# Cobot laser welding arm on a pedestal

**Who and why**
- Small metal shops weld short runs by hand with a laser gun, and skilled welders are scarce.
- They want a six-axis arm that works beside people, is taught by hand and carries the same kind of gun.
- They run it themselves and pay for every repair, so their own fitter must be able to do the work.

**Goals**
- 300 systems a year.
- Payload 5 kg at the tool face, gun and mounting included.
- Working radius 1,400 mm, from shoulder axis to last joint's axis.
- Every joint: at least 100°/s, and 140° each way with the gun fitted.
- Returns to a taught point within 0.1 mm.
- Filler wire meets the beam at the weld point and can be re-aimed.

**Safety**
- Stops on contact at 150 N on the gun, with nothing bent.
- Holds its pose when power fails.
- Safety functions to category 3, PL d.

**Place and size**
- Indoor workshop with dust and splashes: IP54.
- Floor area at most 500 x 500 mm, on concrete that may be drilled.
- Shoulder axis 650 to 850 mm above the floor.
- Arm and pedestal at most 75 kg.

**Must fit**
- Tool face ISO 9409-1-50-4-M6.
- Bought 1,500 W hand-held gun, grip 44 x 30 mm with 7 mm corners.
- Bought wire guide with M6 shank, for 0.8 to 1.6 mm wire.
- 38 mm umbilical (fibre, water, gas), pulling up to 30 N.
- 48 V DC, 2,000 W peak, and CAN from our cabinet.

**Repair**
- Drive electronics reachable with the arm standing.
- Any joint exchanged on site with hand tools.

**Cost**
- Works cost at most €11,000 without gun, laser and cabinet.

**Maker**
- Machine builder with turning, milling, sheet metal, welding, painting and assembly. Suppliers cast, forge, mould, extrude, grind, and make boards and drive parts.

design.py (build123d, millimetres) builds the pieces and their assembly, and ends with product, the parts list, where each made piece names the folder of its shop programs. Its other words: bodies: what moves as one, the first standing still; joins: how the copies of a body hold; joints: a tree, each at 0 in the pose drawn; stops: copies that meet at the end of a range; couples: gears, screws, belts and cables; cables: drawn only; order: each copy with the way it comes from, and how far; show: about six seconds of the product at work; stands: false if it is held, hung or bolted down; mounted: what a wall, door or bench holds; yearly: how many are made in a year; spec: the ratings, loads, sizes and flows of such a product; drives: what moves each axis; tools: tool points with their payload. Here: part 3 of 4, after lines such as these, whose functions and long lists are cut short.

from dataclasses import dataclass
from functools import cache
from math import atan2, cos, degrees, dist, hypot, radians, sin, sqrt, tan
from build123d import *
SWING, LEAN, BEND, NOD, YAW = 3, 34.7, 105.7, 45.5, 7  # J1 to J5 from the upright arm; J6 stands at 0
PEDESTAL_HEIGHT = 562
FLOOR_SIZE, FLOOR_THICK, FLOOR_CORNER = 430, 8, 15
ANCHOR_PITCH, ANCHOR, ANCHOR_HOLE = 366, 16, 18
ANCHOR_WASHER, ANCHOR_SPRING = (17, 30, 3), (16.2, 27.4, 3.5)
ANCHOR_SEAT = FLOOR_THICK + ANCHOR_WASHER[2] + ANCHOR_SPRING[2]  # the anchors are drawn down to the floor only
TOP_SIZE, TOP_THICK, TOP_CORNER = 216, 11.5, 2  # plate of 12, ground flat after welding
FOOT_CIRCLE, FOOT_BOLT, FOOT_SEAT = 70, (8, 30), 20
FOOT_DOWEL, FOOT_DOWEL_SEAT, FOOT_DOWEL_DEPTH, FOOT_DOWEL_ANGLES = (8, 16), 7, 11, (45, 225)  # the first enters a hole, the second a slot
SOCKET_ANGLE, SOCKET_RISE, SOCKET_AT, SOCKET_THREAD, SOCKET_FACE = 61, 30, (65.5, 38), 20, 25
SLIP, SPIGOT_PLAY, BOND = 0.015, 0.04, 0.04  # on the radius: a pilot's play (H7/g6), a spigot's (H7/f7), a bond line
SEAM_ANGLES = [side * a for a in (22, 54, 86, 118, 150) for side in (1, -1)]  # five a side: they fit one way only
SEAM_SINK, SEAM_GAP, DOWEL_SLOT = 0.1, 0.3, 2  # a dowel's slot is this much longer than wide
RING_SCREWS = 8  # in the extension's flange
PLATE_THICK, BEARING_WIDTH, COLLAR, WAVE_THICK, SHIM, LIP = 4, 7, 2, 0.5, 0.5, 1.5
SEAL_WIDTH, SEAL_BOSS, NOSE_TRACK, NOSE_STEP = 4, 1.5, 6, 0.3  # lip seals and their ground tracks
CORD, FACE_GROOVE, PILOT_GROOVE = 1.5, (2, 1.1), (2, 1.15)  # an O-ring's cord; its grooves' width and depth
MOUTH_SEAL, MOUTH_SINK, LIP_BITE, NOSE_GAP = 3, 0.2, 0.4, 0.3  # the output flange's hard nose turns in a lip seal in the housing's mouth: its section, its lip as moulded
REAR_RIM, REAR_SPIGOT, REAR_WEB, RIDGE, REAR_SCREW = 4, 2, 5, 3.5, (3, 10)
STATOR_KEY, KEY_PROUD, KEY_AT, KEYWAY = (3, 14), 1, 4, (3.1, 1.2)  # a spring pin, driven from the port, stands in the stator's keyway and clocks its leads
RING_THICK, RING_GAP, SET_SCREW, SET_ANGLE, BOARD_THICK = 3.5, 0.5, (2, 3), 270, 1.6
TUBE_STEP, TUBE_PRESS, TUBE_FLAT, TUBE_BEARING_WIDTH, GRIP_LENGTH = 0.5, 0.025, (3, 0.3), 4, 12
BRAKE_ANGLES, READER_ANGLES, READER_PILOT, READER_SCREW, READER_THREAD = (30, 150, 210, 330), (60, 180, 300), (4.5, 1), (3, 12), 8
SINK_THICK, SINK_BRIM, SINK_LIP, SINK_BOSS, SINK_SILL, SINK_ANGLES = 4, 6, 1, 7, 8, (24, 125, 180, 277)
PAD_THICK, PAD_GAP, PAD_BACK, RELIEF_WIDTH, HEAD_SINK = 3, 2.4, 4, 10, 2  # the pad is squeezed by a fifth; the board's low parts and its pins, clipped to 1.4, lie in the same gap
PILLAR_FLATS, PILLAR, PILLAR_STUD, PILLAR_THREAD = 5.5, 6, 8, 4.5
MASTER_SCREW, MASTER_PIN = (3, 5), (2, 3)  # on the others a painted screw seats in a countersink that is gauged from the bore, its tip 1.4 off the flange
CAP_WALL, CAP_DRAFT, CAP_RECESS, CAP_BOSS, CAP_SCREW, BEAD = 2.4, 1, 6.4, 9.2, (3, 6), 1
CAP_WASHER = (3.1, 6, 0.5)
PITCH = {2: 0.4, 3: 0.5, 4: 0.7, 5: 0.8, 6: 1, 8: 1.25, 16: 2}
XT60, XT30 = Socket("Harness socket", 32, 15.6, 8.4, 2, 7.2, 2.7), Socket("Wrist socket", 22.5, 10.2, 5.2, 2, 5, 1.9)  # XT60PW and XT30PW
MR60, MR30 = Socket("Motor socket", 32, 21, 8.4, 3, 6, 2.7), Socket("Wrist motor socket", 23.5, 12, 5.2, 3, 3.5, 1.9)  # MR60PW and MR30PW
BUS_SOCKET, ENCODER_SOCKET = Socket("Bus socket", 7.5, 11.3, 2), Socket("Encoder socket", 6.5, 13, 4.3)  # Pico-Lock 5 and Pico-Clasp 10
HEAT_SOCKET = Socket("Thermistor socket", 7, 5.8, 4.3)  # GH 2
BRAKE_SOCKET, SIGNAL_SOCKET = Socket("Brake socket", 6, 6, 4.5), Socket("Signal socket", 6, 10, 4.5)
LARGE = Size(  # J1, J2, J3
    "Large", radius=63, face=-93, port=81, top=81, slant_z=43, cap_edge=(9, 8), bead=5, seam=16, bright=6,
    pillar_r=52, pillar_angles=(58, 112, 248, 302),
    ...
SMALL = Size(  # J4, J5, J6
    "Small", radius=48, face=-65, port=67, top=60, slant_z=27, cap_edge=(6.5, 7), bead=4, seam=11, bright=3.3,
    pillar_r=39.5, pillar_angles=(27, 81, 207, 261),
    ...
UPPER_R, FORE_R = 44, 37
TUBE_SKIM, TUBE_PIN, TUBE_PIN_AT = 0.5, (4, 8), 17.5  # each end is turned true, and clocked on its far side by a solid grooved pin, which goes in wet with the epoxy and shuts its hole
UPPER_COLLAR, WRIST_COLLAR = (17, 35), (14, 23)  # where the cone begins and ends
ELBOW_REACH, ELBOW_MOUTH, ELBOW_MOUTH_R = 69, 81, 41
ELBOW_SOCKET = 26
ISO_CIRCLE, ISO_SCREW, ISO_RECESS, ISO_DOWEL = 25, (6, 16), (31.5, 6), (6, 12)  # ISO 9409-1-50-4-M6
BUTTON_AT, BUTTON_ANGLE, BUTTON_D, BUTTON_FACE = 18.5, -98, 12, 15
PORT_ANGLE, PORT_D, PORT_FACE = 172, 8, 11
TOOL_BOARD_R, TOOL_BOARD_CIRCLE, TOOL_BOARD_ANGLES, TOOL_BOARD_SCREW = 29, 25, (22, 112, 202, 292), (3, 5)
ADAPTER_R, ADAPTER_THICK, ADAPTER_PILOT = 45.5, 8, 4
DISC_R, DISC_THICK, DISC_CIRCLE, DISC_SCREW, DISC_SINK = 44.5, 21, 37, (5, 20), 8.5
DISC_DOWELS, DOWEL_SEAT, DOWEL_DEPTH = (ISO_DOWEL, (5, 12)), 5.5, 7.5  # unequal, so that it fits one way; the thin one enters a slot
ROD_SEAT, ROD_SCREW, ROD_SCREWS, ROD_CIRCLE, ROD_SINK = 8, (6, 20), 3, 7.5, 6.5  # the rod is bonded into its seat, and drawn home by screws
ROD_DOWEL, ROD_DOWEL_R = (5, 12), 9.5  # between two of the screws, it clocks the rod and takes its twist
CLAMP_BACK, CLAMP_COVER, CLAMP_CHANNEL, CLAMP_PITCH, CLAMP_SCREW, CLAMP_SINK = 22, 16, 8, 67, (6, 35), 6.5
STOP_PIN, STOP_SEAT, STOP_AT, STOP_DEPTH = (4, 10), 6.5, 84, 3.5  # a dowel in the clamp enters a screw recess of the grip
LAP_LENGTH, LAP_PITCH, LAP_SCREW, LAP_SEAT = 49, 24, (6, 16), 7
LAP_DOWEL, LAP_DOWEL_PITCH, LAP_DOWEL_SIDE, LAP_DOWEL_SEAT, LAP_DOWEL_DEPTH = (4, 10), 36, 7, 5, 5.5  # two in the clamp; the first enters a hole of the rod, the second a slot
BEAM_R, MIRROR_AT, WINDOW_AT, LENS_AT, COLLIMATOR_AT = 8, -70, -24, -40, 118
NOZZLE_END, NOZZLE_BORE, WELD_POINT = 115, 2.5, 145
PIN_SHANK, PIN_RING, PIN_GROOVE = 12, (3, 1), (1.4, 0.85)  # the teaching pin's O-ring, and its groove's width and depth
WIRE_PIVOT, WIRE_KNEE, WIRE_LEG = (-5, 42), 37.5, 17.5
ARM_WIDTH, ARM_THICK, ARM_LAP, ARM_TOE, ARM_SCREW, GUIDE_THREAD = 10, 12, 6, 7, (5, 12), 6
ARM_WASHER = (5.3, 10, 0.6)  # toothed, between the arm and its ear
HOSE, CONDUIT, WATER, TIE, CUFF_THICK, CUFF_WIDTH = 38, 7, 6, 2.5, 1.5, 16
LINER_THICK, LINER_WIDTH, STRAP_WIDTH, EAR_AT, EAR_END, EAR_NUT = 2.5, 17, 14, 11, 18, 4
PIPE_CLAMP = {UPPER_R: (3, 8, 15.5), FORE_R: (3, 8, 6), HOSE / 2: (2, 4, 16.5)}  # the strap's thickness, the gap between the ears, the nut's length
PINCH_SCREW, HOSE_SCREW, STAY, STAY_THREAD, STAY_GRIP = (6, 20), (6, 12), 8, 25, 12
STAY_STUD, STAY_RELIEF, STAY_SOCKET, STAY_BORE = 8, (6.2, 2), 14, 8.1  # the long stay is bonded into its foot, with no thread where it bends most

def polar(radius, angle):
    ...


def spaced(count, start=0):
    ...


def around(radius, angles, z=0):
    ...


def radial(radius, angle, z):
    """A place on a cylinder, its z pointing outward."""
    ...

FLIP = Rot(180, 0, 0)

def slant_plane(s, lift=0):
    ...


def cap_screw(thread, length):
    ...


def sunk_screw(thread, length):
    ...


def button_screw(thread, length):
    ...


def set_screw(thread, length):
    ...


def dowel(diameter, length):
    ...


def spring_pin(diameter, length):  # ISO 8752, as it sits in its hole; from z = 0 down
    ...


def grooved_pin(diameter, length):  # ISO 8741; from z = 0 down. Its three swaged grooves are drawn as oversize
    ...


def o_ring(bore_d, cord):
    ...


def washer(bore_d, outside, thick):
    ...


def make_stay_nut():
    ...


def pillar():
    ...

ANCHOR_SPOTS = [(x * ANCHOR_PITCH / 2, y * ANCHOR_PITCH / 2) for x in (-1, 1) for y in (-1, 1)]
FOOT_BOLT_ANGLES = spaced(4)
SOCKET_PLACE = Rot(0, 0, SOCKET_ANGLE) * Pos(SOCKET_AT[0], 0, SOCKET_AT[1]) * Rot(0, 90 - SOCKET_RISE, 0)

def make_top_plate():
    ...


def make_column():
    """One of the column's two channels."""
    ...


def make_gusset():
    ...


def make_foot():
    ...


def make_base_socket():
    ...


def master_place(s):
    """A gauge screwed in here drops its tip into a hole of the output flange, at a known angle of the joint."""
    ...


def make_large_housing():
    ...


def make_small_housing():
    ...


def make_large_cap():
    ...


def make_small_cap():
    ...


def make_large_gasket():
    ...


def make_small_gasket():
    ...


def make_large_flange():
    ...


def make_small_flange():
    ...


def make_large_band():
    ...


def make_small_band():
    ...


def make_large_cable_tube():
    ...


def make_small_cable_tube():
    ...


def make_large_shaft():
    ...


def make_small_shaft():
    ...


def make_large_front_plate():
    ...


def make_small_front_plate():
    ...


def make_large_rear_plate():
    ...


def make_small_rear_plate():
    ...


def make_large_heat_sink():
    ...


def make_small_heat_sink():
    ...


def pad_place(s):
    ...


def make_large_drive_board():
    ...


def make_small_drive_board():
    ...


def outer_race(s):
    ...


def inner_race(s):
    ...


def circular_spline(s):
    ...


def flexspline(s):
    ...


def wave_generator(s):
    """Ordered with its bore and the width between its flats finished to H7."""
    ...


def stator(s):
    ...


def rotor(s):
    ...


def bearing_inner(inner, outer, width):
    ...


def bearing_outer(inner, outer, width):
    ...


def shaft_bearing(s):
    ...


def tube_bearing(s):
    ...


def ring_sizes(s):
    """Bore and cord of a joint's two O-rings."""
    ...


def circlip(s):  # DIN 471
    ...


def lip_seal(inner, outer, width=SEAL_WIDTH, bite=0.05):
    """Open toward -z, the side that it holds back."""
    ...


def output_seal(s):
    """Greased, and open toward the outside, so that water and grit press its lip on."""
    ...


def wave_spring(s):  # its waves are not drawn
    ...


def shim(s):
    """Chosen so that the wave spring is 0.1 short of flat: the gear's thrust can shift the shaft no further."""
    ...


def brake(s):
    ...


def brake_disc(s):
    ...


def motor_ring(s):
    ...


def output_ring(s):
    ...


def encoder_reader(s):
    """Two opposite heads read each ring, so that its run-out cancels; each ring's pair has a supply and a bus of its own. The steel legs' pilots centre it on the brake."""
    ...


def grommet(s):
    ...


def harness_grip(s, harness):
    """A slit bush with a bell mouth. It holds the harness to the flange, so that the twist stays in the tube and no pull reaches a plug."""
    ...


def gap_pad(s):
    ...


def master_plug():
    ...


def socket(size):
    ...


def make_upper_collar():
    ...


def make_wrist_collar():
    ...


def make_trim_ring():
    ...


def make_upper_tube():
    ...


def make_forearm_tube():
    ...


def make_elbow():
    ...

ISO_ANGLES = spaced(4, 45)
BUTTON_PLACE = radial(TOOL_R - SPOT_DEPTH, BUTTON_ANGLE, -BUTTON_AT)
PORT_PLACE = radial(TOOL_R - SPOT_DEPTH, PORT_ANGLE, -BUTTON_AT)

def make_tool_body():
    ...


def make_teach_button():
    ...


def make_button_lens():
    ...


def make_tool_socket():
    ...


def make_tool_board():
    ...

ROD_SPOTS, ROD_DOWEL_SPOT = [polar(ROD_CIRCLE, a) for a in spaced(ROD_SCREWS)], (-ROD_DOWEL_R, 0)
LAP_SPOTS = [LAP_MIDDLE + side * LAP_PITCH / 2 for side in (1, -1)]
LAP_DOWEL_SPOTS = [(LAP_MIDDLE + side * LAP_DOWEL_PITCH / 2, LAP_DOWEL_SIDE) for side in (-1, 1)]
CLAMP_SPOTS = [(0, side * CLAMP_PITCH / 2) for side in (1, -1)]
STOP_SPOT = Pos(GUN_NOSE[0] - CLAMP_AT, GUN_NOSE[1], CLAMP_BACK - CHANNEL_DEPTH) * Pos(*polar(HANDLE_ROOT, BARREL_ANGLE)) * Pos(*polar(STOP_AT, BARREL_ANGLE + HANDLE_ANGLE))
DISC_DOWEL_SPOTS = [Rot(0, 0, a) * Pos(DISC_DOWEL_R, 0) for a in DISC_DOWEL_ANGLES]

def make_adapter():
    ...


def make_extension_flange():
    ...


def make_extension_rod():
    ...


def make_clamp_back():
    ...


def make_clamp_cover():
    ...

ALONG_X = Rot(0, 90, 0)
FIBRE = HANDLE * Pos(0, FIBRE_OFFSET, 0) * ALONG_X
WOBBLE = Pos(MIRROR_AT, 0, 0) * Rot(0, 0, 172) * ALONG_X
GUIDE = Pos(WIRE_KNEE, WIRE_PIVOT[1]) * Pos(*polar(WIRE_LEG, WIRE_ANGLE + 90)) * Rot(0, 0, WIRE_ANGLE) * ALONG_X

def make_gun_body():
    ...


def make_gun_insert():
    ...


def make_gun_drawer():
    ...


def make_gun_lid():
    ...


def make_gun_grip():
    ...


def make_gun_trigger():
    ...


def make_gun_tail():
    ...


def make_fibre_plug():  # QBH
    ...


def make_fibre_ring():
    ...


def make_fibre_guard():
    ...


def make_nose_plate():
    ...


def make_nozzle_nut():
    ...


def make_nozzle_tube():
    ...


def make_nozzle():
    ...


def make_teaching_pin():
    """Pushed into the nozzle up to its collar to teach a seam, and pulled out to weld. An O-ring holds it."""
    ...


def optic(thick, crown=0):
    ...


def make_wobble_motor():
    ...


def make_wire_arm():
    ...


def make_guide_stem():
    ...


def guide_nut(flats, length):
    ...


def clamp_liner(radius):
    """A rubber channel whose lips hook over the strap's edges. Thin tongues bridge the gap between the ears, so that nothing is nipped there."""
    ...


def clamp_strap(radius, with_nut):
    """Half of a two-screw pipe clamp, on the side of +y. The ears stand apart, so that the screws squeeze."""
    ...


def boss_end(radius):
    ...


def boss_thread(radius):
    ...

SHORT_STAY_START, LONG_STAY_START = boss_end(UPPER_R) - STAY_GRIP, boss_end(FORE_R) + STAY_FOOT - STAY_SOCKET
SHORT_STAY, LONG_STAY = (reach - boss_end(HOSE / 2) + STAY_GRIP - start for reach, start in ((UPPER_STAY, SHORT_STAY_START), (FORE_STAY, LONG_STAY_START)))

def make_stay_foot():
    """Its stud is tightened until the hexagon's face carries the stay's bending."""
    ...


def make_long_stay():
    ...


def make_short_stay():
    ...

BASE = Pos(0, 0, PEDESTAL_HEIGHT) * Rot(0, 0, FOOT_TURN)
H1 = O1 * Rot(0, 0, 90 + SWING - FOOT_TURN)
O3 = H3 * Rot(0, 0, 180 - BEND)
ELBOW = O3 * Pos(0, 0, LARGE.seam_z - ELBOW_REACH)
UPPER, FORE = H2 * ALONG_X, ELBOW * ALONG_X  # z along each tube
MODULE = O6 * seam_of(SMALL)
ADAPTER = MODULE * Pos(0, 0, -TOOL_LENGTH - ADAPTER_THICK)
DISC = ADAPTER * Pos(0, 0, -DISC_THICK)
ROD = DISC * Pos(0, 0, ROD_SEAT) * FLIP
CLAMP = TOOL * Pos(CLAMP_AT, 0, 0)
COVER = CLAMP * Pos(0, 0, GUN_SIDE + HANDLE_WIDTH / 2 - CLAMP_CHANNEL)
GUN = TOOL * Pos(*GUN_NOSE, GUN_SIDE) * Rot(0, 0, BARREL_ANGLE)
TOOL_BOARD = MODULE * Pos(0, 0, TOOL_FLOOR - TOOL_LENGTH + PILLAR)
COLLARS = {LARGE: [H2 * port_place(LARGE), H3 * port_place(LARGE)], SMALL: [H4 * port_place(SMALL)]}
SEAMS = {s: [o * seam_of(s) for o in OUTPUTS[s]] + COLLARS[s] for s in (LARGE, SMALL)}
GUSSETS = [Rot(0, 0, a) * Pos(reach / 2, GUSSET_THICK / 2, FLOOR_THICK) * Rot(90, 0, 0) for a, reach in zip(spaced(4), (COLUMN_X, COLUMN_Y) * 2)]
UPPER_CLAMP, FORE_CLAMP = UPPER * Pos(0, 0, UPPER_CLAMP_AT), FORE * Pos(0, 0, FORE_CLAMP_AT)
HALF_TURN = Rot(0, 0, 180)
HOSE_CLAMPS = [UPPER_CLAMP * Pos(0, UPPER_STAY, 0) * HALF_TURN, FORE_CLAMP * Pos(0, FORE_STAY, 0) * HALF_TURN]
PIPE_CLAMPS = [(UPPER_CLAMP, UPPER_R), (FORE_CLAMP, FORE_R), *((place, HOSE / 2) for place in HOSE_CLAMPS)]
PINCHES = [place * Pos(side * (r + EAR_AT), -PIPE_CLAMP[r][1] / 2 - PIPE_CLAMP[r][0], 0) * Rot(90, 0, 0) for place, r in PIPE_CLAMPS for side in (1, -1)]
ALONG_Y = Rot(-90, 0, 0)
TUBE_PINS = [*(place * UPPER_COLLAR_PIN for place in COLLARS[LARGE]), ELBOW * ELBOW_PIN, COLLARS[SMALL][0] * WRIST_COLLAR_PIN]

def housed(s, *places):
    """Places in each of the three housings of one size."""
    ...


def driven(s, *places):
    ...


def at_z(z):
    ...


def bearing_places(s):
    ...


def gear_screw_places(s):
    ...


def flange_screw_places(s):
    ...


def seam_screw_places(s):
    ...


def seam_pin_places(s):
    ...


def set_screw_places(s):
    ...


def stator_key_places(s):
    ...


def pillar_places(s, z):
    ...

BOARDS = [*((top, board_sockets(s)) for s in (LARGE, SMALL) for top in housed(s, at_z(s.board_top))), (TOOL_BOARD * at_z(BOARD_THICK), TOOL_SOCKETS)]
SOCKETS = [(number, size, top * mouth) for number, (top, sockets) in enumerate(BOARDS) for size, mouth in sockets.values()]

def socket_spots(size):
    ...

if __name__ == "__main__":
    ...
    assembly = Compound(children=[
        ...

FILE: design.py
        *[place * part for part in [make_column()] for place in [at_z(FLOOR_THICK), at_z(FLOOR_THICK) * HALF_TURN]],  # Column
        at_z(PEDESTAL_HEIGHT - TOP_THICK) * make_top_plate(),  # Top plate-1
        *[place * part for part in [make_gusset()] for place in GUSSETS],  # Gusset
        *[place * part for part in [washer(*ANCHOR_WASHER)] for place in [Pos(*spot, FLOOR_THICK) for spot in ANCHOR_SPOTS]],  # Anchor washer
        *[place * part for part in [washer(*ANCHOR_SPRING)] for place in [Pos(*spot, FLOOR_THICK + ANCHOR_WASHER[2]) for spot in ANCHOR_SPOTS]],  # Anchor spring washer
        *[place * part for part in [cap_screw(ANCHOR, ANCHOR_SEAT)] for place in [Pos(*spot, ANCHOR_SEAT) for spot in ANCHOR_SPOTS]],  # Anchor screw
        BASE * make_foot(),  # Foot-1
        BASE * SOCKET_PLACE * make_base_socket(),  # Base socket-1
        *[place * part for part in [dowel(*FOOT_DOWEL)] for place in [BASE * p for p in around(FOOT_CIRCLE, FOOT_DOWEL_ANGLES, -FOOT_DOWEL_SEAT)]],  # Foot dowel
        *[place * part for part in [cap_screw(*FOOT_BOLT)] for place in [BASE * p for p in around(FOOT_CIRCLE, FOOT_BOLT_ANGLES, FOOT_SEAT)]],  # Foot bolt
        *[place * part for part in [make_large_housing()] for place in housed(LARGE)],  # Large housing
        *[place * part for part in [make_large_cap()] for place in housed(LARGE)],  # Large cap
        *[place * part for part in [make_large_gasket()] for place in housed(LARGE, slant_plane(LARGE).location)],  # Large gasket
        *[place * part for part in [make_large_flange()] for place in driven(LARGE)],  # Large flange
        *[place * part for part in [make_large_band()] for place in [seam * at_z(LARGE.bright) for seam in SEAMS[LARGE]]],  # Large band
        *[place * part for part in [make_large_cable_tube()] for place in housed(LARGE)],  # Large cable tube
        *[place * part for part in [make_large_shaft()] for place in housed(LARGE)],  # Large shaft
        *[place * part for part in [make_large_front_plate()] for place in housed(LARGE)],  # Large front plate
        *[place * part for part in [make_large_rear_plate()] for place in housed(LARGE)],  # Large rear plate
        *[place * part for part in [make_large_heat_sink()] for place in housed(LARGE)],  # Large heat sink
        *[place * part for part in [make_large_drive_board()] for place in housed(LARGE, at_z(LARGE.board_z))],  # Large drive board
        *[place * part for part in [outer_race(LARGE)] for place in housed(LARGE)],  # Large output bearing outer ring
        *[place * part for part in [inner_race(LARGE)] for place in driven(LARGE)],  # Large output bearing inner ring
        *[place * part for part in [circular_spline(LARGE)] for place in housed(LARGE)],  # Large circular spline
        *[place * part for part in [flexspline(LARGE)] for place in driven(LARGE)],  # Large flexspline
        *[place * part for part in [wave_generator(LARGE)] for place in housed(LARGE)],  # Large wave generator
        *[place * part for part in [circlip(LARGE)] for place in housed(LARGE, at_z(LARGE.cam_z))],  # Large circlip
        *[place * part for part in [stator(LARGE)] for place in housed(LARGE)],  # Large stator
        *[place * part for part in [spring_pin(*STATOR_KEY)] for place in stator_key_places(LARGE)],  # Large stator key
        *[place * part for part in [rotor(LARGE)] for place in housed(LARGE)],  # Large rotor
        *[place * part for part in [bearing_inner(*shaft_bearing(LARGE))] for place in bearing_places(LARGE)],  # Large bearing inner ring
        *[place * part for part in [bearing_outer(*shaft_bearing(LARGE))] for place in bearing_places(LARGE)],  # Large bearing outer ring
        *[place * part for part in [lip_seal(LARGE.drive_r, LARGE.seal_r)] for place in housed(LARGE, at_z(LARGE.seal_z))],  # Large shaft seal
        *[place * part for part in [lip_seal(LARGE.track_r, LARGE.pocket_r)] for place in driven(LARGE, at_z(LARGE.pilot_end) * FLIP)],  # Large nose seal
        *[place * part for part in [o_ring(*ring_sizes(LARGE)["face"])] for place in housed(LARGE, at_z(LARGE.gear_back + FACE_GROOVE[1] / 2))],  # Large face O-ring
        *[place * part for part in [o_ring(*ring_sizes(LARGE)["pilot"])] for place in driven(LARGE, at_z(LARGE.pilot_groove_z))],  # Large pilot O-ring
        *[place * part for part in [output_seal(LARGE)] for place in housed(LARGE, at_z(LARGE.face + MOUTH_SINK))],  # Large output seal
        *[place * part for part in [wave_spring(LARGE)] for place in housed(LARGE, at_z(LARGE.rear_bearing_z + BEARING_WIDTH))],  # Large wave spring
        *[place * part for part in [bearing_inner(*tube_bearing(LARGE))] for place in housed(LARGE, at_z(LARGE.sink_z + SINK_LIP))],  # Large tube bearing inner ring
        *[place * part for part in [bearing_outer(*tube_bearing(LARGE))] for place in housed(LARGE, at_z(LARGE.sink_z + SINK_LIP))],  # Large tube bearing outer ring
        *[place * part for part in [brake(LARGE)] for place in housed(LARGE, at_z(LARGE.brake_z))],  # Large brake
        *[place * part for part in [brake_disc(LARGE)] for place in housed(LARGE, at_z(LARGE.brake_z))],  # Large brake disc
        *[place * part for part in [motor_ring(LARGE)] for place in housed(LARGE, at_z(LARGE.ring_z))],  # Large motor encoder ring
        *[place * part for part in [encoder_reader(LARGE)] for place in housed(LARGE, at_z(LARGE.reader_z))],  # Large encoder reader
        *[place * part for part in [output_ring(LARGE)] for place in housed(LARGE, at_z(LARGE.output_ring_z))],  # Large output encoder ring
        *[place * part for part in [shim(LARGE)] for place in housed(LARGE, at_z(LARGE.brake_z - LIP - SHIM))],  # Large shim
        *[place * part for part in [set_screw(*SET_SCREW)] for place in set_screw_places(LARGE)],  # Large set screw
        *[place * part for part in [washer(*CAP_WASHER)] for place in pillar_places(LARGE, LARGE.boss_z + CAP_WALL)],  # Large cap washer
        *[place * part for part in [grommet(LARGE)] for place in driven(LARGE, at_z(LARGE.tube_end))],  # Large grommet
        *[place * part for part in [harness_grip(LARGE, LARGE.harness)] for place in driven(LARGE, at_z(LARGE.cup_floor) * FLIP)[:2]],  # Large harness grip
        O3 * at_z(LARGE.cup_floor) * FLIP * harness_grip(LARGE, SMALL.harness),  # Elbow harness grip-1
        *[place * part for part in [cap_screw(*REAR_SCREW)] for place in pillar_places(LARGE, LARGE.shoulder + REAR_RIM)],  # Large rear screw
        *[place * part for part in [cap_screw(*LARGE.sink_screw)] for place in housed(LARGE, *around(LARGE.sink_circle, SINK_ANGLES, LARGE.sink_top - HEAD_SINK))],  # Large sink screw
        *[place * part for part in [button_screw(*READER_SCREW)] for place in housed(LARGE, *around(LARGE.brake_circle, READER_ANGLES, LARGE.reader_z + BOARD_THICK))],  # Large reader screw
        *[place * part for part in [gap_pad(LARGE)] for place in housed(LARGE, pad_place(LARGE))],  # Large gap pad
        *[place * part for part in [pillar()] for place in pillar_places(LARGE, LARGE.board_top)],  # Large cap pillar
        *[place * part for part in [cap_screw(*LARGE.gear_screw)] for place in gear_screw_places(LARGE)],  # Large gear screw
        *[place * part for part in [cap_screw(*LARGE.flange_screw)] for place in flange_screw_places(LARGE)],  # Large flange screw
        *[place * part for part in [sunk_screw(*LARGE.seam_screw)] for place in seam_screw_places(LARGE)],  # Large seam screw
        *[place * part for part in [spring_pin(*LARGE.seam_pin)] for place in seam_pin_places(LARGE)],  # Large seam pin
        *[place * part for part in [sunk_screw(*MASTER_SCREW)] for place in housed(LARGE, master_place(LARGE) * at_z(-SEAM_SINK))[1:]],  # Large master screw
        H1 * master_place(LARGE) * master_plug(),  # Master plug-1
        *[place * part for part in [cap_screw(*LARGE.brake_screw)] for place in housed(LARGE, *around(LARGE.brake_circle, BRAKE_ANGLES, LARGE.brake_end))],  # Large brake screw
        *[place * part for part in [button_screw(*CAP_SCREW)] for place in pillar_places(LARGE, LARGE.boss_z + CAP_WALL + CAP_WASHER[2])],  # Large cap screw
        *[place * part for part in [make_small_housing()] for place in housed(SMALL)],  # Small housing
        *[place * part for part in [make_small_cap()] for place in housed(SMALL)],  # Small cap
        *[place * part for part in [make_small_gasket()] for place in housed(SMALL, slant_plane(SMALL).location)],  # Small gasket
        *[place * part for part in [make_small_flange()] for place in driven(SMALL)],  # Small flange
        *[place * part for part in [make_small_band()] for place in [seam * at_z(SMALL.bright) for seam in SEAMS[SMALL]]],  # Small band
        *[place * part for part in [make_small_cable_tube()] for place in housed(SMALL)],  # Small cable tube
        *[place * part for part in [make_small_shaft()] for place in housed(SMALL)],  # Small shaft
        *[place * part for part in [make_small_front_plate()] for place in housed(SMALL)],  # Small front plate
        *[place * part for part in [make_small_rear_plate()] for place in housed(SMALL)],  # Small rear plate
        *[place * part for part in [make_small_heat_sink()] for place in housed(SMALL)],  # Small heat sink
        *[place * part for part in [make_small_drive_board()] for place in housed(SMALL, at_z(SMALL.board_z))],  # Small drive board
        *[place * part for part in [outer_race(SMALL)] for place in housed(SMALL)],  # Small output bearing outer ring
        *[place * part for part in [inner_race(SMALL)] for place in driven(SMALL)],  # Small output bearing inner ring
        *[place * part for part in [circular_spline(SMALL)] for place in housed(SMALL)],  # Small circular spline
        *[place * part for part in [flexspline(SMALL)] for place in driven(SMALL)],  # Small flexspline
        *[place * part for part in [wave_generator(SMALL)] for place in housed(SMALL)],  # Small wave generator
        *[place * part for part in [circlip(SMALL)] for place in housed(SMALL, at_z(SMALL.cam_z))],  # Small circlip
        *[place * part for part in [stator(SMALL)] for place in housed(SMALL)],  # Small stator
        *[place * part for part in [spring_pin(*STATOR_KEY)] for place in stator_key_places(SMALL)],  # Small stator key
        *[place * part for part in [rotor(SMALL)] for place in housed(SMALL)],  # Small rotor
        *[place * part for part in [bearing_inner(*shaft_bearing(SMALL))] for place in bearing_places(SMALL)],  # Small bearing inner ring
        *[place * part for part in [bearing_outer(*shaft_bearing(SMALL))] for place in bearing_places(SMALL)],  # Small bearing outer ring
        *[place * part for part in [lip_seal(SMALL.drive_r, SMALL.seal_r)] for place in housed(SMALL, at_z(SMALL.seal_z))],  # Small shaft seal
        *[place * part for part in [lip_seal(SMALL.track_r, SMALL.pocket_r)] for place in driven(SMALL, at_z(SMALL.pilot_end) * FLIP)],  # Small nose seal
        *[place * part for part in [o_ring(*ring_sizes(SMALL)["face"])] for place in housed(SMALL, at_z(SMALL.gear_back + FACE_GROOVE[1] / 2))],  # Small face O-ring
        *[place * part for part in [o_ring(*ring_sizes(SMALL)["pilot"])] for place in driven(SMALL, at_z(SMALL.pilot_groove_z))],  # Small pilot O-ring
        *[place * part for part in [output_seal(SMALL)] for place in housed(SMALL, at_z(SMALL.face + MOUTH_SINK))],  # Small output seal
        *[place * part for part in [wave_spring(SMALL)] for place in housed(SMALL, at_z(SMALL.rear_bearing_z + BEARING_WIDTH))],  # Small wave spring
        *[place * part for part in [bearing_inner(*tube_bearing(SMALL))] for place in housed(SMALL, at_z(SMALL.sink_z + SINK_LIP))],  # Small tube bearing inner ring
        *[place * part for part in [bearing_outer(*tube_bearing(SMALL))] for place in housed(SMALL, at_z(SMALL.sink_z + SINK_LIP))],  # Small tube bearing outer ring
        *[place * part for part in [brake(SMALL)] for place in housed(SMALL, at_z(SMALL.brake_z))],  # Small brake
        *[place * part for part in [brake_disc(SMALL)] for place in housed(SMALL, at_z(SMALL.brake_z))],  # Small brake disc
        *[place * part for part in [motor_ring(SMALL)] for place in housed(SMALL, at_z(SMALL.ring_z))],  # Small motor encoder ring
        *[place * part for part in [encoder_reader(SMALL)] for place in housed(SMALL, at_z(SMALL.reader_z))],  # Small encoder reader
        *[place * part for part in [output_ring(SMALL)] for place in housed(SMALL, at_z(SMALL.output_ring_z))],  # Small output encoder ring
        *[place * part for part in [shim(SMALL)] for place in housed(SMALL, at_z(SMALL.brake_z - LIP - SHIM))],  # Small shim
        *[place * part for part in [set_screw(*SET_SCREW)] for place in set_screw_places(SMALL)],  # Small set screw
        *[place * part for part in [washer(*CAP_WASHER)] for place in pillar_places(SMALL, SMALL.boss_z + CAP_WALL)],  # Small cap washer
        *[place * part for part in [grommet(SMALL)] for place in driven(SMALL, at_z(SMALL.tube_end))],  # Small grommet
        *[place * part for part in [harness_grip(SMALL, SMALL.harness)] for place in driven(SMALL, at_z(SMALL.cup_floor) * FLIP)],  # Small harness grip
        *[place * part for part in [cap_screw(*REAR_SCREW)] for place in pillar_places(SMALL, SMALL.shoulder + REAR_RIM)],  # Small rear screw
        *[place * part for part in [cap_screw(*SMALL.sink_screw)] for place in housed(SMALL, *around(SMALL.sink_circle, SINK_ANGLES, SMALL.sink_top - HEAD_SINK))],  # Small sink screw
        *[place * part for part in [button_screw(*READER_SCREW)] for place in housed(SMALL, *around(SMALL.brake_circle, READER_ANGLES, SMALL.reader_z + BOARD_THICK))],  # Small reader screw
        *[place * part for part in [gap_pad(SMALL)] for place in housed(SMALL, pad_place(SMALL))],  # Small gap pad
        *[place * part for part in [pillar()] for place in pillar_places(SMALL, SMALL.board_top)],  # Small cap pillar
        *[place * part for part in [cap_screw(*SMALL.gear_screw)] for place in gear_screw_places(SMALL)],  # Small gear screw
        *[place * part for part in [cap_screw(*SMALL.flange_screw)] for place in flange_screw_places(SMALL)],  # Small flange screw
        *[place * part for part in [sunk_screw(*SMALL.seam_screw)] for place in seam_screw_places(SMALL)],  # Small seam screw
        *[place * part for part in [spring_pin(*SMALL.seam_pin)] for place in seam_pin_places(SMALL)],  # Small seam pin
        *[place * part for part in [sunk_screw(*MASTER_SCREW)] for place in housed(SMALL, master_place(SMALL) * at_z(-SEAM_SINK))],  # Small master screw
        *[place * part for part in [cap_screw(*SMALL.brake_screw)] for place in housed(SMALL, *around(SMALL.brake_circle, BRAKE_ANGLES, SMALL.brake_end))],  # Small brake screw
        *[place * part for part in [button_screw(*CAP_SCREW)] for place in pillar_places(SMALL, SMALL.boss_z + CAP_WALL + CAP_WASHER[2])],  # Small cap screw
        *[place * part for part in [socket(XT60)] for place in socket_spots(XT60)],  # Harness socket
        *[place * part for part in [socket(XT30)] for place in socket_spots(XT30)],  # Wrist socket
        *[place * part for part in [socket(MR60)] for place in socket_spots(MR60)],  # Motor socket
        *[place * part for part in [socket(MR30)] for place in socket_spots(MR30)],  # Wrist motor socket
        *[place * part for part in [socket(BUS_SOCKET)] for place in socket_spots(BUS_SOCKET)],  # Bus socket
        *[place * part for part in [socket(HEAT_SOCKET)] for place in socket_spots(HEAT_SOCKET)],  # Thermistor socket
        *[place * part for part in [socket(BRAKE_SOCKET)] for place in socket_spots(BRAKE_SOCKET)],  # Brake socket
        *[place * part for part in [socket(ENCODER_SOCKET)] for place in socket_spots(ENCODER_SOCKET)],  # Encoder socket
        *[place * part for part in [socket(SIGNAL_SOCKET)] for place in socket_spots(SIGNAL_SOCKET)],  # Signal socket
        *[place * part for part in [make_upper_collar()] for place in COLLARS[LARGE]],  # Upper collar
        UPPER * at_z(LARGE.port + UPPER_COLLAR[1]) * make_upper_tube(),  # Upper tube-1
        ELBOW * make_elbow(),  # Elbow-1
        FORE * at_z(ELBOW_MOUTH - ELBOW_SOCKET) * make_forearm_tube(),  # Forearm tube-1
        COLLARS[SMALL][0] * make_wrist_collar(),  # Wrist collar-1
        COLLARS[SMALL][0] * make_trim_ring(),  # Trim ring-1
        *[place * part for part in [grooved_pin(*TUBE_PIN)] for place in [place * at_z(-SEAM_SINK) for place in TUBE_PINS]],  # Tube pin
        MODULE * make_tool_body(),  # Tool body-1
        MODULE * BUTTON_PLACE * make_teach_button(),  # Teach button-1
        MODULE * BUTTON_PLACE * make_button_lens(),  # Button lens-1
        MODULE * PORT_PLACE * make_tool_socket(),  # Tool socket-1
        TOOL_BOARD * make_tool_board(),  # Tool board-1
        *[place * part for part in [pillar()] for place in [TOOL_BOARD * p for p in around(TOOL_BOARD_CIRCLE, TOOL_BOARD_ANGLES, -PILLAR)]],  # Tool board pillar
        *[place * part for part in [button_screw(*TOOL_BOARD_SCREW)] for place in [TOOL_BOARD * p for p in around(TOOL_BOARD_CIRCLE, TOOL_BOARD_ANGLES, BOARD_THICK)]],  # Tool board screw
        ADAPTER * make_adapter(),  # Adapter-1
        ADAPTER * Pos(ISO_CIRCLE, 0, ADAPTER_THICK - DOWEL_SEAT) * dowel(*ISO_DOWEL),  # Adapter dowel-1
        *[place * part for part in [sunk_screw(*ISO_SCREW)] for place in [ADAPTER * p * FLIP for p in around(ISO_CIRCLE, ISO_ANGLES, SEAM_SINK)]],  # Adapter screw
        DISC * make_extension_flange(),  # Extension flange-1
        ROD * make_extension_rod(),  # Extension rod-1
        ADAPTER * DISC_DOWEL_SPOTS[0] * at_z(DOWEL_SEAT) * FLIP * dowel(*DISC_DOWELS[0]),  # Extension dowel-1
        ADAPTER * DISC_DOWEL_SPOTS[1] * at_z(DOWEL_SEAT) * FLIP * dowel(*DISC_DOWELS[1]),  # Clocking dowel-1
        *[place * part for part in [cap_screw(*DISC_SCREW)] for place in [DISC * p * FLIP for p in around(DISC_CIRCLE, spaced(RING_SCREWS), DISC_SINK)]],  # Extension screw
        *[place * part for part in [cap_screw(*ROD_SCREW)] for place in [DISC * Pos(*spot, DISC_THICK - ROD_SINK) for spot in ROD_SPOTS]],  # Rod screw
        DISC * Pos(*ROD_DOWEL_SPOT, ROD_SEAT + DOWEL_SEAT) * FLIP * dowel(*ROD_DOWEL),  # Rod dowel-1
        CLAMP * make_clamp_back(),  # Clamp back-1
        COVER * make_clamp_cover(),  # Clamp cover-1
        CLAMP * STOP_SPOT * at_z(-STOP_SEAT) * dowel(*STOP_PIN),  # Stop pin-1
        *[place * part for part in [cap_screw(*LAP_SCREW)] for place in [CLAMP * Pos(x, 0, -LAP_SEAT) * FLIP for x in LAP_SPOTS]],  # Lap screw
        *[place * part for part in [dowel(*LAP_DOWEL)] for place in [CLAMP * Pos(*spot, LAP_DOWEL_SEAT) * FLIP for spot in LAP_DOWEL_SPOTS]],  # Lap dowel
        *[place * part for part in [cap_screw(*CLAMP_SCREW)] for place in [COVER * Pos(*spot, CLAMP_COVER - CLAMP_SINK) for spot in CLAMP_SPOTS]],  # Clamp screw
        GUN * make_gun_body(),  # Gun body-1
        GUN * make_gun_grip(),  # Gun grip-1
        GUN * make_gun_trigger(),  # Gun trigger-1
        GUN * make_gun_tail(),  # Gun tail-1
        GUN * make_gun_drawer(),  # Gun drawer-1
        GUN * make_gun_lid(),  # Gun lid-1
        GUN * make_nose_plate(),  # Nose plate-1
        *[place * part for part in [make_gun_insert()] for place in [GUN * at_z(14.5), GUN * at_z(-15.7)]],  # Gun insert
        GUN * FIBRE * make_fibre_plug(),  # Fibre plug-1
        GUN * FIBRE * make_fibre_ring(),  # Fibre ring-1
        GUN * FIBRE * make_fibre_guard(),  # Fibre guard-1
        GUN * ALONG_X * make_nozzle_nut(),  # Nozzle nut-1
        GUN * ALONG_X * make_nozzle_tube(),  # Nozzle tube-1
        GUN * ALONG_X * make_nozzle(),  # Nozzle-1
        GUN * ALONG_X * make_teaching_pin(),  # Teaching pin-1
        GUN * ALONG_X * at_z(NOZZLE_END - PIN_SHANK / 2) * o_ring(*PIN_RING),  # Pin O-ring-1
        GUN * ALONG_X * at_z(WINDOW_AT) * optic(2),  # Protective window-1
        GUN * ALONG_X * at_z(LENS_AT) * optic(2, 0.6),  # Focusing lens-1
        GUN * FIBRE * at_z(COLLIMATOR_AT) * optic(2, 1.2),  # Collimating lens-1
        GUN * WOBBLE * make_wobble_motor(),  # Wobble mirror-1
        GUN * make_wire_arm(),  # Wire arm-1
        GUN * Pos(*WIRE_PIVOT, ARM_THICK / 2) * cap_screw(*ARM_SCREW),  # Wire arm screw-1
        GUN * Pos(*WIRE_PIVOT, ARM_THICK / 2 - ARM_LAP) * washer(*ARM_WASHER),  # Wire arm washer-1
        GUN * GUIDE * make_guide_stem(),  # Guide stem-1
        GUN * GUIDE * at_z(-42) * washer(10, 14, 25),  # Guide barrel-1
        GUN * GUIDE * at_z(ARM_WIDTH / 2) * guide_nut(11, 6),  # Guide nut-1
        GUN * GUIDE * at_z(11) * washer(GUIDE_THREAD, 9, 20),  # Guide sleeve-1
        GUN * GUIDE * at_z(31) * guide_nut(9, 9),  # Guide chuck-1
        *[place * part for part in [clamp_strap(UPPER_R, True)] for place in [UPPER_CLAMP]],  # Upper clamp nut half
        *[place * part for part in [clamp_strap(UPPER_R, False)] for place in [p * HALF_TURN for p in [UPPER_CLAMP]]],  # Upper clamp plain half
        *[place * part for part in [clamp_liner(UPPER_R)] for place in [p * side for p in [UPPER_CLAMP] for side in (Location(), HALF_TURN)]],  # Upper clamp liner
        *[place * part for part in [clamp_strap(FORE_R, True)] for place in [FORE_CLAMP]],  # Forearm clamp nut half
        *[place * part for part in [clamp_strap(FORE_R, False)] for place in [p * HALF_TURN for p in [FORE_CLAMP]]],  # Forearm clamp plain half
        *[place * part for part in [clamp_liner(FORE_R)] for place in [p * side for p in [FORE_CLAMP] for side in (Location(), HALF_TURN)]],  # Forearm clamp liner
        *[place * part for part in [clamp_strap(HOSE / 2, True)] for place in HOSE_CLAMPS],  # Hose clamp nut half
        *[place * part for part in [clamp_strap(HOSE / 2, False)] for place in [p * HALF_TURN for p in HOSE_CLAMPS]],  # Hose clamp plain half
        *[place * part for part in [clamp_liner(HOSE / 2)] for place in [p * side for p in HOSE_CLAMPS for side in (Location(), HALF_TURN)]],  # Hose clamp liner
        *[place * part for part in [button_screw(*PINCH_SCREW)] for place in PINCHES[:4]],  # Pinch screw
        *[place * part for part in [button_screw(*HOSE_SCREW)] for place in PINCHES[4:]],  # Hose screw
        UPPER_CLAMP * ALONG_Y * at_z(SHORT_STAY_START) * make_short_stay(),  # Short stay-1
        FORE_CLAMP * ALONG_Y * at_z(LONG_STAY_START) * make_long_stay(),  # Long stay-1
        FORE_CLAMP * ALONG_Y * at_z(boss_end(FORE_R)) * make_stay_foot(),  # Stay foot-1
        HOSE_CLAMPS[1] * ALONG_Y * at_z(boss_end(HOSE / 2)) * make_stay_nut(),  # Stay nut-1
    ])

# ================================================================ the product
JOINTS = [  # name, size, its place among the three of that size, body of the housing, body of the output
    ("J1", LARGE, 0, "shoulder", "base"), ("J2", LARGE, 1, "upper arm", "shoulder"), ("J3", LARGE, 2, "upper arm", "forearm"),
    ("J4", SMALL, 0, "forearm", "wrist 1"), ("J5", SMALL, 1, "wrist 1", "wrist 2"), ("J6", SMALL, 2, "wrist 2", "tool")]
LINKS = ["base", "shoulder", "upper arm", "forearm", "wrist 1", "wrist 2", "tool"]
RANGES = {"J1": (175, SWING), "J2": (175, LEAN), "J3": (160, -BEND), "J4": (175, -NOD), "J5": (175, YAW), "J6": (175, 0)}  # to each side, and the pose
SPEEDS = {"J1": 120, "J2": 120, "J3": 180, "J4": 180, "J5": 180, "J6": 180}
TORQUES = {LARGE: (280, 450), SMALL: (52, 107)}  # 3.1 N m x 121 x 0.75 and 0.75 N m x 101 x 0.7; the drives limit the peaks to what the gears bear
# 280 N m is the large gear's highest average torque; a brake stop, 650 N m at most, stays under its momentary limit of about 890.
# Both motors give 0.143 N m an ampere, and run at 3,000 rpm with rated torque and 3,800 without load; J3 asks 3,630 rpm at full speed.


def point(place, *xyz):
    return [round(v, 3) for v in (place * Pos(*(xyz or (0, 0, 0)))).position]


def way(place, *xyz):
    return [round(v, 6) for v in (Location((0, 0, 0), place.orientation) * Pos(*(xyz or (0, 0, 1)))).position]


def names(piece, count=1, index=0):
    """The copies of a piece that belong to one place of use."""
    return [f"{piece}-{index * count + k + 1}" for k in range(count)]


def first(*pieces):
    return [f"{piece}-1" for piece in pieces]


def made(material, finish):
    return {"material": material, "finish": finish}


def bought(name, finish, grams=None, **more):
    return {"bought": name, "finish": finish, **({"grams": grams} if grams else {}), **more}


def screw(standard, size, finish="blackened steel"):
    return bought(f"{standard} M{size[0]}x{size[1]}", finish)


def thread(male, diameter, start, end, pitch=None):
    return {"male": male, "d": diameter, "pitch": pitch or PITCH[diameter], "from": list(start), "to": list(end)}


def spring_pin_piece(size):
    return bought(f"slotted spring pin ISO 8752, {size[0]} x {size[1]}", "blackened steel", round(0.004 * size[0] ** 2 * size[1], 1), material="spring steel")


def o_ring_piece(size):
    return bought(f"ORING {size[0]:g}x{size[1]:g}", "black rubber", material="rubber NBR")


def grip_piece(s, harness):
    return bought(f"slit cable grommet for a bore of {2 * s.tube_bore:g} mm and a cable of {harness:g} mm", "black rubber", round(0.035 * s.tube_bore ** 2, 1), material="rubber EPDM")


PILLAR_PIECE = bought(f"hexagon pillar M3 x {PILLAR}, male-female, stud {PILLAR_STUD}", "steel", 1.4,
                      threads=[thread(True, 3, (0, 0, 0), (0, 0, -PILLAR_STUD)), thread(False, 3, (0, 0, PILLAR), (0, 0, PILLAR - PILLAR_THREAD))])
YELLOW, BLACK, BRIGHT, GUN_GREY = "#eaa80c paint", "#1c1d1f paint", "aluminium", "#b4b3ac paint"
WROUGHT, CAST, STEEL = "aluminium 6061-T6", "aluminium A356", "mild steel S235"


def joint_pieces(s, gear, motor, holding, bearing, thin_bearing, grams):
    reducer = f"strain wave reducer, hollow cup set size {gear[0]}, {s.ratio}:1, {s.cup_length} long, on a sealed crossed roller ring of {2 * s.race_r} mm pitch, {gear[1]}"
    motor, holder = f"frameless brushless motor 48 V {motor}, with keyway, thermistor and plugs", f"spring-applied brake 48 V {holding}"
    encoder = f"dual magnetic ring encoder {2 * s.ring_r:g} mm, 20 bit absolute, two opposite read heads on steel legs, two separate 3.3 V channels"
    thin_bearing = f"shielded ball bearing {thin_bearing}, {2 * s.tube_r:g} x {2 * s.tube_bearing_r:g} x {TUBE_BEARING_WIDTH}"
    flange_threads = [thread(False, s.flange_screw[0], point(p), point(p, 0, 0, s.flange_thread)) for p in around(s.flange_circle, spaced(RING_SCREWS), s.gear_front)]
    reader_threads = [thread(False, READER_SCREW[0], point(p, 0, 0, -READER_PILOT[1] - 0.2), point(p, 0, 0, -READER_THREAD)) for p in around(s.brake_circle, READER_ANGLES, s.brake_length)]
    hub_thread = lambda inner: [thread(False, SET_SCREW[0], *(point(radial(r, SET_ANGLE, RING_THICK / 2)) for r in (s.ring_r, inner)))]
    seal = lambda inner, outer, width=SEAL_WIDTH, mass=3: bought(f"radial shaft seal {2 * inner:g} x {2 * outer:g} x {width}", "black rubber", mass, material="rubber NBR")
    return {f"{s.name} {piece}": what for piece, what in {
        "housing": made(CAST, YELLOW), "cap": made("PC-ABS V0", "#1c1d1f plastic"), "gasket": made("foam", "black rubber"),
        "flange": made("aluminium 7075-T6", BRIGHT), "band": made("rubber EPDM", "black rubber"), "cable tube": made(WROUGHT, BRIGHT),
        "shaft": made("alloy steel 42CrMo4", "steel"), "front plate": made(WROUGHT, BRIGHT), "rear plate": made(WROUGHT, BRIGHT),
        "heat sink": made(WROUGHT, BRIGHT), "drive board": made("FR4", "green plastic"),
        "output bearing outer ring": bought(reducer, "steel", grams[0]), "output bearing inner ring": bought(reducer, "steel", grams[1], threads=flange_threads),
        "circular spline": bought(reducer, "blackened steel", grams[2]), "flexspline": bought(reducer, "steel", grams[3]), "wave generator": bought(reducer, "steel", grams[4]),
        "circlip": bought(f"circlip DIN 471 {2 * s.drive_r:g} x {s.circlip[1]}", "blackened steel", 3, material="spring steel", flexible=True),
        "stator": bought(motor, "copper", grams[5]), "rotor": bought(motor, "steel", grams[6]),
        "bearing inner ring": bought(bearing, "steel", grams[7]), "bearing outer ring": bought(bearing, "steel", 2 * grams[7]),
        "shaft seal": seal(s.drive_r, s.seal_r), "nose seal": seal(s.track_r, s.pocket_r), "output seal": seal(s.nose_r, s.mouth_seal_r, s.mouth_seal, grams[11]),
        **{f"{kind} O-ring": o_ring_piece(size) for kind, size in ring_sizes(s).items()},
        "wave spring": bought(f"bearing preload wave spring {2 * s.bearing_r:g} x 0.4, free height 1.6", "steel", 1, material="spring steel"),
        "shim": bought(f"bearing shim {2 * s.lip_r:g} x {2 * s.bearing_r:g}, from a set of 0.2 to 0.8 in steps of 0.05", "steel", 1),
        "tube bearing inner ring": bought(thin_bearing, "steel", round(0.22 * s.tube_r, 1)), "tube bearing outer ring": bought(thin_bearing, "steel", round(0.33 * s.tube_r, 1)),
        "brake": bought(holder, "zinc steel", grams[8], threads=reader_threads), "brake disc": bought(holder, "dark grey paint", grams[9]),
        "motor encoder ring": bought(encoder, "blackened steel", grams[10], threads=hub_thread(s.ring_seat_r)),
        "output encoder ring": bought(encoder, "blackened steel", grams[10], threads=hub_thread(s.tube_r + SLIP)), "set screw": screw("ISO4026", SET_SCREW),
        "encoder reader": bought(encoder, "green plastic", 12),
        "grommet": bought(f"slit tube grommet {2 * s.tube_bore:g} mm", "black rubber", 1, material="rubber EPDM"), "harness grip": grip_piece(s, s.harness),
        "gap pad": bought(f"thermal gap pad {s.pad[0]} x {s.pad[1]} x {PAD_THICK}, 5 W/m K, tacky on one side", "grey rubber", 3.6, material="silicone"),
        "cap washer": bought("sealing washer 3 x 6 x 0.5", "black plastic", 0.02, material="PA6"),
        "cap pillar": PILLAR_PIECE, "seam pin": spring_pin_piece(s.seam_pin), "stator key": spring_pin_piece(STATOR_KEY), "master screw": screw("ISO10642", MASTER_SCREW, YELLOW),
        "rear screw": screw("ISO4762", REAR_SCREW), "sink screw": screw("ISO4762", s.sink_screw), "reader screw": screw("ISO7380", READER_SCREW),
        "gear screw": screw("ISO4762", s.gear_screw), "flange screw": screw("ISO4762", s.flange_screw), "seam screw": screw("ISO10642", s.seam_screw),
        "brake screw": screw("ISO4762", s.brake_screw), "cap screw": screw("ISO7380", CAP_SCREW, "stainless steel")}.items()}


def pipe_clamp_pieces(name, radius, grams):
    unit = f"rubber-lined two-screw pipe clamp {2 * radius:g} mm with M8 nut"
    thick, gap, _ = PIPE_CLAMP[radius]
    ears = [thread(False, PINCH_SCREW[0], (x, gap / 2, 0), (x, gap / 2 + thick + EAR_NUT, 0)) for x in (radius + EAR_AT, -radius - EAR_AT)]
    nut = thread(False, STAY, (0, boss_end(radius), 0), (0, boss_end(radius) - boss_thread(radius), 0))
    return {f"{name} clamp nut half": bought(unit, "zinc steel", grams + 12, threads=[*ears, nut]), f"{name} clamp plain half": bought(unit, "zinc steel", grams),
            f"{name} clamp liner": bought(unit, "black rubber", grams / 5, material="rubber EPDM")}


def stay_piece(length, finish, both_ends):
    ends = [thread(True, STAY, (0, 0, length), (0, 0, length - STAY_THREAD)), thread(True, STAY, (0, 0, 0), (0, 0, STAY_THREAD))]
    return {**made("alloy steel 42CrMo4", finish), "threads": ends[:1 + both_ends]}


LASER_GUN, WIRE_GUIDE = "hand-held fibre laser welding gun 1500 W with wobble mirror and QBH socket", "cold-wire feed guide 0.8 to 1.6 mm"
TEACH = "lit push button M12, 24 V"
PIECES = {
    "Floor plate": made(STEEL, "#141414 paint"), "Column": made(STEEL, "#141414 paint"), "Top plate": made(STEEL, "#141414 paint"), "Gusset": made(STEEL, "#141414 paint"),
    "Anchor washer": bought("ISO7089 M16", "zinc steel"), "Anchor spring washer": bought("spring lock washer DIN 127 M16", "zinc steel", 9),
    "Anchor screw": bought("floor anchor with socket cap screw, 16 mm", "zinc steel", 70),
    "Foot": made(WROUGHT, BLACK), "Foot dowel": bought("ISO2338 8x16", "steel"), "Foot bolt": screw("ISO4762", FOOT_BOLT),
    "Base socket": bought("keyed hybrid panel socket with lead and plugs, M20 shank, 48 V 45 A and 5 signal pins", "blackened steel", 50,
                          threads=[thread(True, SOCKET_THREAD, (0, 0, 0), (0, 0, -14), 1.5)]),
    **joint_pieces(LARGE, (32, "C 20 kN, C0 29 kN"), "970 W, 3.1 N m, 94 x 28", "4 N m 10 W", "sealed ball bearing 6807-2RS, 35 x 47 x 7", 6705,
                   (450, 510, 930, 145, 300, 780, 280, 9, 420, 30, 30, 8)),
    **joint_pieces(SMALL, (20, "C 7 kN, C0 9 kN"), "235 W, 0.75 N m, 68 x 14", "0.8 N m 6 W", "BEARING 6805", 6702, (150, 125, 270, 42, 70, 230, 65, 7, 140, 10, 14, 4)),
    "Elbow harness grip": grip_piece(LARGE, SMALL.harness), "Tube pin": bought(f"solid grooved pin ISO 8741, {TUBE_PIN[0]} x {TUBE_PIN[1]}", "blackened steel", 0.8),
    "Master plug": bought("screw plug M3 with sealing head", "black plastic", 0.4, material="PA6", threads=[thread(True, MASTER_SCREW[0], (0, 0, 0), (0, 0, -MASTER_SCREW[1]))]),
    "Harness socket": bought("keyed board socket XT60PW with plug, 2 x 30 A, 60 A peak", "yellow plastic", 8),
    "Wrist socket": bought("keyed board socket XT30PW with plug, 2 x 15 A, 30 A peak", "yellow plastic", 2.2),
    "Motor socket": bought("keyed board socket MR60PW with plug, 3 x 30 A, 60 A peak", "yellow plastic", 11),
    "Wrist motor socket": bought("keyed board socket MR30PW with plug, 3 x 15 A, 30 A peak", "yellow plastic", 3),
    "Bus socket": bought("keyed board socket Pico-Lock with latching plug, 5 x 3 A", "black plastic", 0.3),
    "Encoder socket": bought("keyed board socket Pico-Clasp with latching plug, 10 pins", "white plastic", 0.5),
    "Thermistor socket": bought("keyed board socket GH with latching plug, 2 pins", "white plastic", 0.2),
    "Brake socket": bought("keyed board socket with plug, 2 pins", "white plastic", 0.3), "Signal socket": bought("keyed board socket with plug, 6 pins", "white plastic", 0.5),
    "Upper collar": made(WROUGHT, BLACK), "Upper tube": made(WROUGHT, BLACK), "Elbow": made(CAST, YELLOW), "Forearm tube": made(WROUGHT, BLACK),
    "Wrist collar": made(WROUGHT, BLACK), "Trim ring": made(WROUGHT, BRIGHT),
    "Tool body": made(WROUGHT, "#2a2b2e paint"), "Tool board": made("FR4", "green plastic"),
    "Teach button": bought(TEACH, "stainless steel", 8, threads=[thread(True, BUTTON_D, (0, 0, 0), (0, 0, -14), 1)]), "Button lens": bought(TEACH, "#4a48e8 plastic", 0.3),
    "Tool socket": bought("keyed panel socket M8, 6 pins, 24 V", "blackened steel", 5, threads=[thread(True, PORT_D, (0, 0, 0), (0, 0, -14), 1)]),
    "Tool board pillar": PILLAR_PIECE, "Tool board screw": screw("ISO7380", TOOL_BOARD_SCREW, "stainless steel"),
    "Adapter": made(WROUGHT, "#101010 paint"), "Adapter dowel": bought("ISO2338 6x12", "steel"), "Adapter screw": screw("ISO10642", ISO_SCREW),
    "Extension flange": made(WROUGHT, BRIGHT), "Extension rod": made(WROUGHT, BRIGHT), "Extension dowel": bought("ISO2338 6x12", "steel"),
    "Clocking dowel": bought("ISO2338 5x12", "steel"), "Stop pin": bought("ISO2338 4x10", "steel"),
    "Rod dowel": bought("ISO2338 5x12", "steel"), "Lap dowel": bought("ISO2338 4x10", "steel"),
    "Extension screw": screw("ISO4762", DISC_SCREW), "Rod screw": screw("ISO4762", ROD_SCREW),
    "Clamp back": made(WROUGHT, BRIGHT), "Clamp cover": made(WROUGHT, BRIGHT),
    "Lap screw": screw("ISO4762", LAP_SCREW, "stainless steel"), "Clamp screw": screw("ISO4762", CLAMP_SCREW, "stainless steel"),
    "Gun body": bought(LASER_GUN, GUN_GREY, 230), "Gun grip": bought(LASER_GUN, "#1a1b1a plastic", 190), "Gun trigger": bought(LASER_GUN, "#23338f plastic", 3),
    "Gun tail": bought(LASER_GUN, BRIGHT, 55), "Gun drawer": bought(LASER_GUN, GUN_GREY, 5), "Gun lid": bought(LASER_GUN, "#8c8c88 paint", 4),
    "Gun insert": bought(LASER_GUN, "#d88a0a plastic", 1),
    "Nose plate": bought(LASER_GUN, GUN_GREY, 38, threads=[thread(False, ARM_SCREW[0], (*WIRE_PIVOT, 0), (*WIRE_PIVOT, -ARM_THICK / 2))]),
    "Fibre plug": bought(LASER_GUN, "chrome", 90), "Fibre ring": bought(LASER_GUN, "black plastic", 0.4), "Fibre guard": bought(LASER_GUN, "blackened steel", 25),
    "Nozzle nut": bought(LASER_GUN, "stainless steel", 35), "Nozzle tube": bought(LASER_GUN, "stainless steel", 65), "Nozzle": bought(LASER_GUN, "#a8947c paint", 12),
    "Teaching pin": bought("teaching pin with collar for the gun's nozzle, shank 5 x 12", "steel", 4), "Pin O-ring": o_ring_piece(PIN_RING),
    "Wobble mirror": bought(LASER_GUN, "blackened steel", 16),
    **{lens: bought(LASER_GUN, "clear", 1, material="glass") for lens in ("Protective window", "Focusing lens", "Collimating lens")},
    "Wire arm": made(WROUGHT, BRIGHT), "Wire arm screw": screw("ISO4762", ARM_SCREW, "zinc steel"),
    "Wire arm washer": bought("serrated lock washer DIN 6798 A 5.3", "zinc steel", 0.3, material="spring steel"),
    "Guide stem": bought(WIRE_GUIDE, "stainless steel", 45, threads=[thread(True, GUIDE_THREAD, (0, 0, 0), (0, 0, 40))]),
    "Guide barrel": bought(WIRE_GUIDE, "brass", 16), "Guide sleeve": bought(WIRE_GUIDE, "brass", 6),
    "Guide nut": bought(WIRE_GUIDE, "steel", 4, threads=[thread(False, GUIDE_THREAD, (0, 0, 0), (0, 0, 6))]),
    "Guide chuck": bought(WIRE_GUIDE, "stainless steel", 3, threads=[thread(False, GUIDE_THREAD, (0, 0, 0), (0, 0, 9))]),
    **pipe_clamp_pieces("Upper", UPPER_R, 52), **pipe_clamp_pieces("Forearm", FORE_R, 45), **pipe_clamp_pieces("Hose", HOSE / 2, 16),
    "Pinch screw": screw("ISO7380", PINCH_SCREW, "zinc steel"), "Hose screw": screw("ISO7380", HOSE_SCREW, "zinc steel"),
    "Short stay": stay_piece(SHORT_STAY, "blackened steel", True), "Long stay": stay_piece(LONG_STAY, "zinc steel", False),
    "Stay foot": {**made("steel C45", "zinc steel"), "threads": [thread(True, STAY, (0, 0, -STAY_STUD), (0, 0, -STAY_RELIEF[1]))]},
    "Stay nut": bought("ISO4032 M8", "zinc steel")}
for piece, what in PIECES.items():
    if "bought" not in what:
        what["folder"] = piece.lower().replace(" ", "_")

GUN_PARTS = first("Gun body", "Gun grip", "Gun trigger", "Gun tail", "Gun drawer", "Gun lid", "Nose plate", "Fibre plug", "Fibre ring", "Fibre guard",
                  "Nozzle nut", "Nozzle tube", "Nozzle", "Wobble mirror", "Protective window", "Focusing lens", "Collimating lens") + names("Gun insert", 2)


def put(copies, place=None, xyz=(0, 0, 1), travel=60):
    return {"put": copies, **({"from": way(place, *xyz), "travel": travel} if place else {})}


def group(name, *steps):
    return {"group": name, "steps": list(steps)}


OUT = (0, 0, -1)


def seam_pins(s, index):
    return names(f"{s.name} seam pin", len(s.pin_angles), index)


def seam_copies(s, index):
    return seam_pins(s, index) + names(f"{s.name} seam screw", len(SEAM_ANGLES), index) + names(f"{s.name} band", 1, index)


def close_seam(s, index):
    """The spring pins clock the seam and carry its torque; ten screws follow, crosswise; then the rubber band is stretched over them."""
    *fasteners, band = seam_copies(s, index)
    return [*(put([copy], SEAMS[s][index], (*polar(1, a), 0), 20) for copy, a in zip(fasteners, (*s.pin_angles, *SEAM_ANGLES))), {"put": [band], "in_place": "opened"}]


def pipe_clamp_copies(number):
    name, index = (("Upper", 0), ("Forearm", 0), ("Hose", 0), ("Hose", 1))[number]
    liners = names(f"{name} clamp liner", 2, index)
    return [*names(f"{name} clamp nut half", 1, index), liners[0]], [*names(f"{name} clamp plain half", 1, index), liners[1]], names("Pinch screw" if number < 2 else "Hose screw", 2, number % 2)


def pipe_clamp_steps(number):
    """An arm clamp's nut half comes from the side of its stay; a hose clamp's is screwed onto the stay."""
    (nut_half, plain_half, screws), place = pipe_clamp_copies(number), PIPE_CLAMPS[number][0]
    return [put(nut_half, place, (0, 1 if number < 2 else -1, 0)), put(plain_half, place, (0, -1, 0)), put(screws, place, (0, -1, 0), 25)]


def socket_copies(board):
    return [f"{size.piece}-{sum(other is size for _, other, _ in SOCKETS[:k + 1])}" for k, (number, size, _) in enumerate(SOCKETS) if number == board]


def entry(board, kind):
    """Where a lead enters a plug, along +x."""
    top, sockets = BOARDS[board]
    size, mouth = sockets[kind]
    return top * mouth * at_z(size.height / 2)


def up_to_plug(root, plug, bend):
    """Places, z along the lead: up from its root, round a bend toward the plug, and into it. Both are given in the joint."""
    (x, y, z), aim = root, (plug * Pos(-min(bend, dist(root[:2], tuple(plug.position)[:2]) - bend), 0)).position
    knee = Pos(x, y, aim.Z) * Rot(0, 0, degrees(atan2(aim.Y - y, aim.X - x))) * Pos(bend, 0)
    return [Pos(x, y, z), Pos(x, y, aim.Z - bend), *([knee * ALONG_X] if (knee.position - plug.position).length > 1 else []), plug * ALONG_X]


BODIES = {link: [] for link in LINKS}
HINGES, COUPLES, DRIVES, JOINS, MODULES, CAPS, LEADS = [], [], [], [], [], [], []
